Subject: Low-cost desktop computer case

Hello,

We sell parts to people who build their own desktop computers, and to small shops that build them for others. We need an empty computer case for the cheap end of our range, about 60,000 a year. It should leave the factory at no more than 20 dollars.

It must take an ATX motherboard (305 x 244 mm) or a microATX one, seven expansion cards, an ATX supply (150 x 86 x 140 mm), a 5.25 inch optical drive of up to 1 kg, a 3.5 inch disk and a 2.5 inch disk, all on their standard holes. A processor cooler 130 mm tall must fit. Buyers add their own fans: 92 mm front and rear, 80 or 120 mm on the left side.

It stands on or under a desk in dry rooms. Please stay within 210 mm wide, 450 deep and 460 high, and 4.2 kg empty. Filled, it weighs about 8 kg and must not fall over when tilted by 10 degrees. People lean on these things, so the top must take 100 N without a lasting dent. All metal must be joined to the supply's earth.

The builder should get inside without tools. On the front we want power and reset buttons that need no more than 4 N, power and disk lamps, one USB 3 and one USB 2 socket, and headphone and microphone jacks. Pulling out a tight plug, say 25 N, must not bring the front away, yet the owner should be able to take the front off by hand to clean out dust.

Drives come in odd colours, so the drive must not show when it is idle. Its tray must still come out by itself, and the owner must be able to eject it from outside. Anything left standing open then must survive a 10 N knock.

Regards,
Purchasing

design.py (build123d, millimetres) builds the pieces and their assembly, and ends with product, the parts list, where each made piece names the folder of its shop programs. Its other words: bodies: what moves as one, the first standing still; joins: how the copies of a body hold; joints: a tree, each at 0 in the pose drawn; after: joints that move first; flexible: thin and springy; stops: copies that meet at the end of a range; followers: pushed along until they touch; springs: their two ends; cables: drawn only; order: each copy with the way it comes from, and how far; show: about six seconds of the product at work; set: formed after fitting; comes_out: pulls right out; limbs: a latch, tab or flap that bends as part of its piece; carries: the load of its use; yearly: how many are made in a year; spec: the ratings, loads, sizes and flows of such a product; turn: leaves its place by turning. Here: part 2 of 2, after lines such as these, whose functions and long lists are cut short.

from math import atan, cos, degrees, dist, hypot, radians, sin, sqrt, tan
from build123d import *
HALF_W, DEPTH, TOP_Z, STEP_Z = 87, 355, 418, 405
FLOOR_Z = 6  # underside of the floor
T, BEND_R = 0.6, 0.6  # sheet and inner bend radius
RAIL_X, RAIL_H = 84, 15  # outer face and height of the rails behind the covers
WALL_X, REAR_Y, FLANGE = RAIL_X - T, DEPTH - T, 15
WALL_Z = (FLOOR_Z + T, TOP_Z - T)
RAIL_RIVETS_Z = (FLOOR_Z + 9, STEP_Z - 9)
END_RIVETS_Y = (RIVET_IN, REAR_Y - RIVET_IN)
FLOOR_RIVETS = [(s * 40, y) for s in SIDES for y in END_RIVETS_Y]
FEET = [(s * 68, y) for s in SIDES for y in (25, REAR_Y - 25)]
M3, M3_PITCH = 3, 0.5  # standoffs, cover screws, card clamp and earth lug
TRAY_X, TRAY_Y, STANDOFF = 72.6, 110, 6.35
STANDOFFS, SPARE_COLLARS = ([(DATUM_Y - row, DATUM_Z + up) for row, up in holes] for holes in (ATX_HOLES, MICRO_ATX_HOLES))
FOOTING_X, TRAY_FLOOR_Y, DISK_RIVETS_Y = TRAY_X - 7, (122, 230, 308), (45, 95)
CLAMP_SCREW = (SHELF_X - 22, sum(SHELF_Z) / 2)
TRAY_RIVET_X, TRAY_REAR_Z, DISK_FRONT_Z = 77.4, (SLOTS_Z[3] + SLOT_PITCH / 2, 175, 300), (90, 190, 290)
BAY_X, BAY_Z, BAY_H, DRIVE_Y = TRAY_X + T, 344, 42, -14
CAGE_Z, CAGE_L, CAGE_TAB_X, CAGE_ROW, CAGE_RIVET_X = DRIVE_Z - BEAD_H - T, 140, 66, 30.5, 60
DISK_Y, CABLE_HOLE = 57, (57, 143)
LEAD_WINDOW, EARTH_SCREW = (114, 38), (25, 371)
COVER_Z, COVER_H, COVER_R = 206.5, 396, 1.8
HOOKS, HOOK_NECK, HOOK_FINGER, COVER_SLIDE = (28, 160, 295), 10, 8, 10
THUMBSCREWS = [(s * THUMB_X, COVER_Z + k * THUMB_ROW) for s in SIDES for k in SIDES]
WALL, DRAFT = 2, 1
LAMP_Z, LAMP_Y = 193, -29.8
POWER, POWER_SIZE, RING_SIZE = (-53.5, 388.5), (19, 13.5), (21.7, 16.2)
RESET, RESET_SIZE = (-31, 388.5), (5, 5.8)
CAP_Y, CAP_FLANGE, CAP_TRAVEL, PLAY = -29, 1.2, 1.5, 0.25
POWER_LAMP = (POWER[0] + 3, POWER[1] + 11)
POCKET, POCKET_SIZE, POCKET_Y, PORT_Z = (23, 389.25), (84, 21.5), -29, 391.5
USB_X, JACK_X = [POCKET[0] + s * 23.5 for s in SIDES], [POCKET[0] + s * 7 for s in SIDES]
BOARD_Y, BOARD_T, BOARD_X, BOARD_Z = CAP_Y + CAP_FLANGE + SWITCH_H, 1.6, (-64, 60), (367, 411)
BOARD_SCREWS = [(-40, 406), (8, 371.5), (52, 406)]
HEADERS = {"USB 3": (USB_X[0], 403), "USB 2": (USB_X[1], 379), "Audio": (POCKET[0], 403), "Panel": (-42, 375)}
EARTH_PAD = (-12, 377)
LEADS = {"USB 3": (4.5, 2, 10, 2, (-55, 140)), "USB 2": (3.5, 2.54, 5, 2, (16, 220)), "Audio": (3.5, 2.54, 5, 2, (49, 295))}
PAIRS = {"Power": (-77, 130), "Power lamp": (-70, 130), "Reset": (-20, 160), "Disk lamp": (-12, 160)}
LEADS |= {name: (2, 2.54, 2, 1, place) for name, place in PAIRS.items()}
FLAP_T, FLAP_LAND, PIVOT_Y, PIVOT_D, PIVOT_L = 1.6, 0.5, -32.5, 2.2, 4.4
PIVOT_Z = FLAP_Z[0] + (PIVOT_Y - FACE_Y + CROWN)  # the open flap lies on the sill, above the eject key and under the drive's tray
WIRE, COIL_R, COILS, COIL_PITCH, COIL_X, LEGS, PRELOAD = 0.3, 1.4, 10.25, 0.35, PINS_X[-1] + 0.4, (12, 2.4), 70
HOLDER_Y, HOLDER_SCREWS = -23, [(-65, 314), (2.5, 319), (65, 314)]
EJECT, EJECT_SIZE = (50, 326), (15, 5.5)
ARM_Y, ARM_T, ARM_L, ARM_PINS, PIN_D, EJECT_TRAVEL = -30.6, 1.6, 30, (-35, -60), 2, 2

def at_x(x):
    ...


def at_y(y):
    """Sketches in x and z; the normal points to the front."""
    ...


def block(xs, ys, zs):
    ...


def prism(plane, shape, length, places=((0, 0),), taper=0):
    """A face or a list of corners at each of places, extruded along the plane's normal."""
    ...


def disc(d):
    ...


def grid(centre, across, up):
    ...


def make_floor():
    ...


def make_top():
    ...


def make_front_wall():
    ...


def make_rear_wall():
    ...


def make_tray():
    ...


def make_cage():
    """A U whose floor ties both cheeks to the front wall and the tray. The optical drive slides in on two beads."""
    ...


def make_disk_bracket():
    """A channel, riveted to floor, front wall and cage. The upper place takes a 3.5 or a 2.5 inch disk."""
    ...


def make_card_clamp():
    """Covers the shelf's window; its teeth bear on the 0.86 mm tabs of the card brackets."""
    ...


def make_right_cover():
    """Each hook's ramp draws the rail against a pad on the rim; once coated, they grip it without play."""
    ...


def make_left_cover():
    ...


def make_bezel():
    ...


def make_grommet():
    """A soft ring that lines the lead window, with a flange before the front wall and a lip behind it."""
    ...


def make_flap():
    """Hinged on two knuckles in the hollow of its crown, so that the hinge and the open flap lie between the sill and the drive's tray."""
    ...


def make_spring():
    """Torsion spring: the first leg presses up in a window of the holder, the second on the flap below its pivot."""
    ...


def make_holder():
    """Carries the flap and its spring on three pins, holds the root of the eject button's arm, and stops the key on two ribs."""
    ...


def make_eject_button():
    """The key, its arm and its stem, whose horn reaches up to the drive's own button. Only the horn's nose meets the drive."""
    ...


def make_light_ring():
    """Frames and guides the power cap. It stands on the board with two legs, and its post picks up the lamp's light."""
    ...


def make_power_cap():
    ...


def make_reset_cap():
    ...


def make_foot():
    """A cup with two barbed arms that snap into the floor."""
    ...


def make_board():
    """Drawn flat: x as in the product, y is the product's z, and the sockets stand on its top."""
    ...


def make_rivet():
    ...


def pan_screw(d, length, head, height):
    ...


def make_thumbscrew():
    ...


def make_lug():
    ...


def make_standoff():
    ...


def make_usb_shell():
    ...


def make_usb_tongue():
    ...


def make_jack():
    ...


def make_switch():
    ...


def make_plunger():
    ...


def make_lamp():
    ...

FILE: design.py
def make_plug(name):
    """A lead's plug for the motherboard, lying flat; the lead leaves at x = 0."""
    _, pitch, columns, rows, _ = LEADS[name]
    with BuildPart() as plug:
        add(block((-14, 0), (-pitch * columns / 2 - 0.3, pitch * columns / 2 + 0.3), (0, rows * pitch + 0.6)))
        add(prism(at_x(-14), disc(1), 6, [((n - (columns - 1) / 2) * pitch, 0.3 + (row + 0.5) * pitch) for n in range(columns) for row in range(rows)]), mode=Mode.SUBTRACT)
    return plug.part


def seat(point, way):
    """Puts a part's z axis at point, along way."""
    return Plane(point, z_dir=way).location


def on_floor(name):
    return Location((*LEADS[name][4], WALL_Z[0]), (0, 0, -90))


def on_board(x, z):
    return at_y(BOARD_Y).location * Pos(x, z)

# Where the rivets sit, and the way that each is set from
RIVETS = {
    "front": ([(x, 0, z) for x, z in grid((0, BAY_Z), 2 * CAGE_TAB_X, 2 * CAGE_ROW) + [(TRAY_RIVET_X, z) for z in DISK_FRONT_Z]], (0, -1, 0)),
    "floor": ([(x, y, FLOOR_Z) for x, y in FLOOR_RIVETS + [(FOOTING_X, y) for y in TRAY_FLOOR_Y + DISK_RIVETS_Y]], (0, 0, -1)),
    "rear": ([(TRAY_RIVET_X, REAR_Y, z) for z in TRAY_REAR_Z], (0, 1, 0)),
    "cage": ([(CAGE_RIVET_X, y, CAGE_Z + T) for y in (*DISK_RIVETS_Y, TRAY_FLOOR_Y[0])], (0, 0, 1)),
    "left": ([(-RAIL_X, y, z) for y in END_RIVETS_Y for z in RAIL_RIVETS_Z], (-1, 0, 0)),
    "right": ([(RAIL_X, y, z) for y in END_RIVETS_Y for z in RAIL_RIVETS_Z], (1, 0, 0)),
}
BACK, FRONT = (0, 1, 0), (0, -1, 0)

if __name__ == "__main__":
    foot, rivet, standoff, thumbscrew = make_foot(), make_rivet(), make_standoff(), make_thumbscrew()
    screw, m3_screw, jack, switch, plunger, lamp = pan_screw(2.9, 9.5, 5.5, 2.4), pan_screw(M3, 5, 5.6, 2.4), make_jack(), make_switch(), make_plunger(), make_lamp()
    assembly = Compound(children=[
        Location() * make_floor(),  # Floor-1
        Location() * make_top(),  # Top-1
        Location() * make_front_wall(),  # Front wall-1
        Location() * make_rear_wall(),  # Rear wall-1
        Location() * make_tray(),  # Motherboard tray-1
        Location() * make_cage(),  # Drive cage-1
        Location() * make_disk_bracket(),  # Disk bracket-1
        Location() * make_card_clamp(),  # Card clamp-1
        Plane((-HALF_W, 0, COVER_Z), BACK, (-1, 0, 0)).location * make_left_cover(),  # Left cover-1
        Plane((HALF_W, 0, COVER_Z), BACK, (1, 0, 0)).location * make_right_cover(),  # Right cover-1
        Location() * make_bezel(),  # Bezel-1
        Location() * make_flap(),  # Flap-1
        Plane((COIL_X, PIVOT_Y, PIVOT_Z), (0, 0, 1), (1, 0, 0)).location * make_spring(),  # Flap spring-1
        Location() * make_holder(),  # Flap holder-1
        Location() * make_eject_button(),  # Eject button-1
        Location() * make_light_ring(),  # Light ring-1
        Location() * make_power_cap(),  # Power cap-1
        Location() * make_reset_cap(),  # Reset cap-1
        at_y(BOARD_Y + BOARD_T).location * make_board(),  # Port board-1
        *[Location(p, 90) * foot for p in FEET],  # Foot
        Location() * make_grommet(),  # Grommet-1
        on_board(USB_X[0], PORT_Z) * make_usb_shell(),  # USB 3 socket-1
        on_board(USB_X[0], PORT_Z) * make_usb_tongue(),  # USB 3 tongue-1
        on_board(USB_X[1], PORT_Z) * make_usb_shell(),  # USB 2 socket-1
        on_board(USB_X[1], PORT_Z) * make_usb_tongue(),  # USB 2 tongue-1
        *[on_board(x, PORT_Z) * jack for x in JACK_X],  # Audio jack
        *[on_board(*p) * switch for p in (POWER, RESET)],  # Switch
        *[on_board(*p) * plunger for p in (POWER, RESET)],  # Switch plunger
        at_y(LAMP_Y + 1).location * Pos(0, LAMP_Z) * lamp,  # Disk lamp-1
        on_board(*POWER_LAMP) * lamp,  # Power lamp-1
        on_floor("USB 3") * make_plug("USB 3"),  # USB 3 plug-1
        *[on_floor(name) * make_plug(name) for name in ("USB 2", "Audio")],  # Header plug
        *[on_floor(name) * make_plug(name) for name in PAIRS],  # Panel plug
        Plane((-BAY_X - T, *EARTH_SCREW), (0, 0, 1), (-1, 0, 0)).location * make_lug(),  # Earth lug-1
        seat((-BAY_X - T - 0.5, *EARTH_SCREW), (-1, 0, 0)) * m3_screw,  # Earth screw-1
        *[seat(p, way) * rivet for places, way in RIVETS.values() for p in places],  # Rivet
        *[seat((TRAY_X, y, z), (-1, 0, 0)) * standoff for y, z in STANDOFFS],  # Standoff
        *[seat((x, DEPTH, z), BACK) * thumbscrew for x, z in THUMBSCREWS],  # Thumbscrew
        seat((CLAMP_SCREW[0], DEPTH, CLAMP_SCREW[1]), BACK) * m3_screw,  # Clamp screw-1
        *[seat((x, BOARD_Y + BOARD_T, z), BACK) * screw for x, z in BOARD_SCREWS],  # Bezel screw
        *[seat((x, HOLDER_Y + WALL, z), BACK) * screw for x, z in HOLDER_SCREWS],  # Bezel screw
    ])


def copies(name, count, first=1):
    return [f"{name}-{n}" for n in range(first, first + count)]


def rivets(group, picked=slice(None)):
    before = sum(len(RIVETS[g][0]) for g in list(RIVETS)[:list(RIVETS).index(group)])
    return {"put": copies("Rivet", len(RIVETS[group][0]), before + 1)[picked], "from": RIVETS[group][1], "travel": 10}


def put(names, way, travel=40):
    return {"put": [names] if isinstance(names, str) else names, "from": way, "travel": travel}


def painted(folder):
    return {"folder": folder, "material": "steel DC01", "finish": "#45474b paint"}  # the paint is a powder coat


def bare(folder):
    """The inner frame stays unpainted, so that each riveted lap and each seat carries the supply's earth."""
    return {"folder": folder, "material": "galvanised steel DX51D", "finish": "zinc steel"}


def plastic(folder, material="ABS", finish="#3c3e42 plastic"):
    return {"folder": folder, "material": material, "finish": finish}


def bought(name, material, finish, grams, *threads):
    """Each thread: male or not, diameter, pitch, from z, to z."""
    listed = [{"male": male, "d": d, "pitch": pitch, "from": [0, 0, a], "to": [0, 0, b]} for male, d, pitch, a, b in threads]
    return {"bought": name, "material": material, "finish": finish, "grams": grams, "threads": listed}


def cable(d, colour, start, name, lane, aside=0):
    """From start over the drive cage, down behind the disk bracket, and along the floor to the named plug."""
    (_, pitch, _, rows, (x, y)), side = LEADS[name], BAY_X + 6
    x, z = x + aside, WALL_Z[0] + rows * pitch / 2 + 0.3
    way = [((side - 15, lane, BAY_Z + 50), RIGHT), ((side, lane, BAY_Z + 34), DOWN), ((side, lane, CABLE_HOLE[1] + 20), DOWN),
           ((TRAY_X - 8, lane, CABLE_HOLE[1] - 4), LEFT), ((x, lane, 60), DOWN), ((x, 115, z + 2), BACK), ((x, y, z), BACK)]
    return wire(d, colour, start + way)


def wire(d, colour, way):
    return {"d": d, "finish": f"{colour} plastic", "through": [["frame", point, heading] for point, heading in way]}


def lead(name, lane, header=None, along=0):
    x, z = HEADERS[header or name]
    return cable(LEADS[name][0], "black", [((x + along, BOARD_Y + BOARD_T + 5.7, z), BACK), ((x + along, 8, z), BACK)], name, lane)

def lamp_wire(s, colour):
    """Up inside the bezel, round the drive, and through the front wall's window."""
    y, side = s - 8, BAY_X + 5
    start = [((1.25 * s, LAMP_Y + 4, LAMP_Z), BACK), ((1.25 * s, y, LAMP_Z + 20), UP), ((40, y, 305), RIGHT), ((side, y, 330), UP),
             ((side, y, 375), UP), ((62, y, 394), LEFT), ((52, 6, 394 + s), BACK)]
    return cable(1.2, colour, start, "Disk lamp", 80 + s, 1.27 * s)


UP, DOWN, LEFT, RIGHT = (0, 0, 1), (0, 0, -1), (-1, 0, 0), (1, 0, 0)
SOLDERED = ["USB 3 socket-1", "USB 2 socket-1", *copies("Audio jack", 2), *copies("Switch", 2), "Power lamp-1"]
PLUGS = ["USB 3 plug-1", *copies("Header plug", 2), *copies("Panel plug", len(PAIRS))]
EARTH_WIRE = [((EARTH_PAD[0], BOARD_Y + BOARD_T, EARTH_PAD[1]), BACK), ((EARTH_PAD[0], 8, EARTH_PAD[1]), BACK),
              ((-BAY_X + 10, EARTH_SCREW[0], BAY_Z + 50), LEFT), ((-BAY_X - T - 1.5, EARTH_SCREW[0], EARTH_SCREW[1] + 11), DOWN)]
COVERS = {"left cover": ("Left cover-1", -HALF_W), "right cover": ("Right cover-1", HALF_W)}
COVER_SCREWS = [f"{cover} screw {n}" for cover in COVERS for n in (1, 2)]
UNSCREWED = 32 * 360
ARM_ROOT = (EJECT[0] - ARM_L, ARM_Y + ARM_T / 2, EJECT[1])
EJECT_ANGLE = degrees(atan(EJECT_TRAVEL / ARM_L))

product = {
    "name": "ATX mid-tower computer case",
    "yearly": 60000,
    "pieces": {
        "Floor": bare("floor"), "Top": painted("top"), "Front wall": bare("front_wall"), "Rear wall": bare("rear_wall"),
        "Motherboard tray": bare("tray"), "Drive cage": bare("cage"), "Disk bracket": bare("disk_bracket"), "Card clamp": bare("card_clamp"),
        "Left cover": painted("left_cover"), "Right cover": painted("right_cover"),
        "Bezel": plastic("bezel"), "Flap": plastic("flap"), "Flap holder": plastic("holder"), "Eject button": plastic("eject_button"),
        "Power cap": plastic("power_cap"), "Reset cap": plastic("reset_cap"), "Light ring": plastic("light_ring", "PC", "clear"),
        "Foot": plastic("foot", "PP", "black plastic"),
        "Grommet": plastic("grommet", "PVC", "black plastic") | {"flexible": True},
        "Flap spring": {"folder": "spring", "material": "stainless spring steel 301", "finish": "stainless steel", "flexible": True},
        "Port board": {"folder": "board", "material": "FR4", "finish": "green plastic"},
        "USB 3 socket": bought("USB 3 type A socket, vertical, 5 V 1.8 A", "steel", "nickel", 2),
        "USB 3 tongue": bought("USB 3 type A socket, vertical, 5 V 1.8 A", "PBT", "#1f78d1 plastic", 0.3),
        "USB 2 socket": bought("USB 2 type A socket, vertical, 5 V 1.5 A", "steel", "nickel", 2),
        "USB 2 tongue": bought("USB 2 type A socket, vertical, 5 V 1.5 A", "PBT", "black plastic", 0.3),
        "Audio jack": bought("3.5 mm stereo jack, vertical, with isolated detect switch", "PBT", "black plastic", 1),
        "Switch": bought("momentary push switch 8 x 8, spring return 2 N, 30 V 0.1 A", "PBT", "black plastic", 0.6),
        "Switch plunger": bought("momentary push switch 8 x 8, spring return 2 N, 30 V 0.1 A", "acetal (POM)", "white plastic", 0.2),
        "Disk lamp": {"bought": "LED 3"}, "Power lamp": {"bought": "LED 3"},
        "USB 3 plug": bought("19-pin USB 3 header plug on its lead", "PVC", "#1f78d1 plastic", 3),
        "Header plug": bought("9-pin header plug, 2.54 mm, on its lead", "PBT", "black plastic", 1),
        "Panel plug": bought("2-pin front panel plug, 2.54 mm, on its pair of wires", "PBT", "black plastic", 0.3),
        "Earth lug": bought("ring terminal M3, crimped on its wire", "brass", "tin", 0.4),
        "Rivet": bought("blind rivet 3.2 x 5, ISO 15977", "aluminium", "aluminium", 0.2) | {"set": True},
        "Standoff": bought("hexagon standoff M3 x 6.35", "brass", "brass", 1, (True, M3, M3_PITCH, 0, -4), (False, M3, M3_PITCH, STANDOFF, 1.2)),
        "Thumbscrew": bought("knurled thumbscrew M3 x 5", "steel", "blackened steel", 5, (True, M3, M3_PITCH, 0, -5)),
        "Clamp screw": {"bought": "ISO7045 M3x5"}, "Earth screw": {"bought": "ISO7045 M3x5"},
        "Bezel screw": {"bought": "TAPPING 2.9x9.5"},
    },
    "bodies": {"frame": ["Floor-1"], "flap": ["Flap-1"], "power cap": ["Power cap-1"], "reset cap": ["Reset cap-1"],
               "power plunger": ["Switch plunger-1"], "reset plunger": ["Switch plunger-2"],
               **{name: [cover] for name, (cover, _) in COVERS.items()}, **{name: [screw] for name, screw in zip(COVER_SCREWS, copies("Thumbscrew", 4))}},
    "joins": [["Bezel-1", "Front wall-1", "snap"], ["Grommet-1", "Front wall-1", "snap"], ["Disk lamp-1", "Bezel-1", "glue"]]
    + [[foot, "Floor-1", "snap"] for foot in copies("Foot", 4)]
    + [[part, "Port board-1", "solder"] for part in SOLDERED] + [[plug, "Floor-1", "rests"] for plug in PLUGS],
    "joints": [
        {"name": "flap", "type": "hinge", "on": "frame", "moves": "flap", "at": [0, PIVOT_Y, PIVOT_Z], "axis": RIGHT, "range": [0, 90]},
        *[{"name": f"{key} {part}", "type": "slide", "on": "frame", "moves": f"{key} {part}", "at": [x, CAP_Y, z], "axis": BACK, "range": [0, CAP_TRAVEL]}
          for key, (x, z) in (("power", POWER), ("reset", RESET)) for part in ("cap", "plunger")],
        *[{"name": name, "type": "screw", "on": "frame", "moves": name, "at": [x, DEPTH, z], "axis": BACK, "pitch": M3_PITCH, "range": [0, UNSCREWED], "comes_out": True}
          for name, (x, z) in zip(COVER_SCREWS, THUMBSCREWS)],
        # At the end of its slide a cover's hooks are free, and it is taken off sideways
        *[{"name": name, "type": "slide", "on": "frame", "moves": name, "at": [x, DEPTH / 2, COVER_Z], "axis": BACK, "range": [0, COVER_SLIDE],
           "after": {screw: UNSCREWED for screw in COVER_SCREWS if screw.startswith(name)}} for name, (_, x) in COVERS.items()],
    ],
    # The eject arm bends along its whole length, not at one root
    "limbs": [{"name": "eject", "of": "Eject button-1", "box": [[ARM_ROOT[0], -40, EJECT[1] - 5], [EJECT[0] + 10, DRIVE_Y, EJECT[1] + 11]], "at": ARM_ROOT, "axis": UP, "range": [0, EJECT_ANGLE]}],
    "followers": [{"joint": "power plunger", "between": ["Switch plunger-1", "Power cap-1"], "toward": -1},
                  {"joint": "reset plunger", "between": ["Switch plunger-2", "Reset cap-1"], "toward": -1}],
    "stops": [{"joint": "flap", "at": 0, "between": ["Flap-1", "Bezel-1"]}, *[{"joint": "flap", "at": 90, "between": ["Flap-1", other]} for other in ("Bezel-1", "Flap holder-1")],
              {"joint": "power cap", "at": 0, "between": ["Power cap-1", "Light ring-1"]}, {"joint": "reset cap", "at": 0, "between": ["Reset cap-1", "Bezel-1"]},
              *[{"joint": name, "at": at, "between": [cover, other]} for name, (cover, _) in COVERS.items() for at, other in ((0, "Rear wall-1"), (COVER_SLIDE, "Top-1"))],
              {"joint": "eject", "at": EJECT_ANGLE, "between": ["eject", "Flap holder-1"]}],
    "springs": [{"copy": "Flap spring-1", "from": ["frame", [COIL_X, PIVOT_Y + LEGS[0], PIVOT_Z + COIL_R]],
                 "to": ["flap", [COIL_X + COILS * COIL_PITCH, PIVOT_Y - COIL_R, PIVOT_Z - LEGS[1]]]}],
    "cables": [lead("USB 3", 50), lead("USB 2", 56), lead("Audio", 62), lead("Power", 75, "Panel", -4), lead("Power lamp", 71, "Panel"), lead("Reset", 67, "Panel", 4),
               lamp_wire(-1, "white"), lamp_wire(1, "red"), wire(1.8, "green", EARTH_WIRE)],
    "order": [
        {"put": ["Floor-1"]},
        put(["Front wall-1", "Rear wall-1"], UP), rivets("floor", slice(4)),
        {"group": "tray", "steps": [{"put": ["Motherboard tray-1"]}, put(copies("Standoff", len(STANDOFFS)), LEFT, 10)]},
        {"put": ["@tray"], "path": [[-5, 0, 0], [0, -17, 0], [0, 0, TOP_Z]]},
        {"put": ["Disk bracket-1"], "path": [[-35, 0, 5], [0, 17, 0], [0, 0, TOP_Z]]},
        {"put": ["Drive cage-1"], "path": [[0, 17, 5], [0, 0, 120]]},
        rivets("floor", slice(4, None)), rivets("rear"), rivets("front"), rivets("cage"),
        put("Top-1", UP), rivets("left"), rivets("right"),
        put(copies("Foot", 4), DOWN, 10), put("Grommet-1", FRONT, 10),
        put("Card clamp-1", BACK, 20), put("Clamp screw-1", BACK, 20),
        {"group": "bezel", "steps": [
            {"put": ["Bezel-1"]},
            put(["Light ring-1", "Disk lamp-1"], BACK), put(["Power cap-1", "Reset cap-1"], BACK),
            put("Eject button-1", BACK),
            # The spring's long leg is tucked into its window, and the flap winds the short one back as it slides onto the pins
            {"group": "sprung flap", "steps": [{"put": ["Flap holder-1"]}, put("Flap spring-1", RIGHT, 10), {"put": ["Flap-1"], "path": [[PIVOT_L + 0.2, 0, 0], [0, -20, 0]]}]},
            # The flap passes over the eject button's horn and is tipped under its stops; the jambs then keep it on its pins
            {"put": ["@sprung flap"], "turn": {"at": [0, PIVOT_Y, PIVOT_Z], "axis": RIGHT, "angle": 10}, "path": [[0, 4, 0], [0, 0, -2], [0, 6, 0], [0, 0, 6], [0, 50, 0]]},
            put(copies("Bezel screw", 3, 4), BACK),
            {"group": "board", "steps": [{"put": ["Port board-1"]}, put(SOLDERED + ["USB 3 tongue-1", "USB 2 tongue-1", *copies("Switch plunger", 2)], FRONT, 10)]},
            put("@board", BACK), put(copies("Bezel screw", 3), BACK)]},
        put("@bezel", FRONT), put(PLUGS, UP, 30),  # the plugs are on their leads and are fed through before the bezel snaps on
        put("Earth lug-1", LEFT, 20), put("Earth screw-1", LEFT, 20),
        {"put": ["Right cover-1"], "path": [[0, COVER_SLIDE, 0], [30, 0, 0]]},
        {"put": ["Left cover-1"], "path": [[0, COVER_SLIDE, 0], [-30, 0, 0]]},
        put(copies("Thumbscrew", 4), BACK, 10),
    ],
    "show": [{"move": {"power cap": CAP_TRAVEL}, "seconds": 0.5}, {"move": {"power cap": 0}, "light": True, "seconds": 0.7},
             {"move": {"eject": EJECT_ANGLE}, "seconds": 0.5}, {"move": {"eject": 0}, "seconds": 0.3},
             {"move": {"flap": 90}, "seconds": 1.6}, {"move": {"flap": 0}, "seconds": 1.4},
             {"move": {"reset cap": CAP_TRAVEL}, "seconds": 0.5}, {"move": {"reset cap": 0}, "seconds": 0.5}],
    "carries": [{"on": ["Top-1"], "newtons": 100}],
    "spec": {"size": [208, 405, 418], "grams": 3800, "volts": 5,
             "mates": [["Rear wall-1", "holes 82.5"], ["Front wall-1", "holes 82.5"], ["Left cover-1", "holes 105"]]},
}
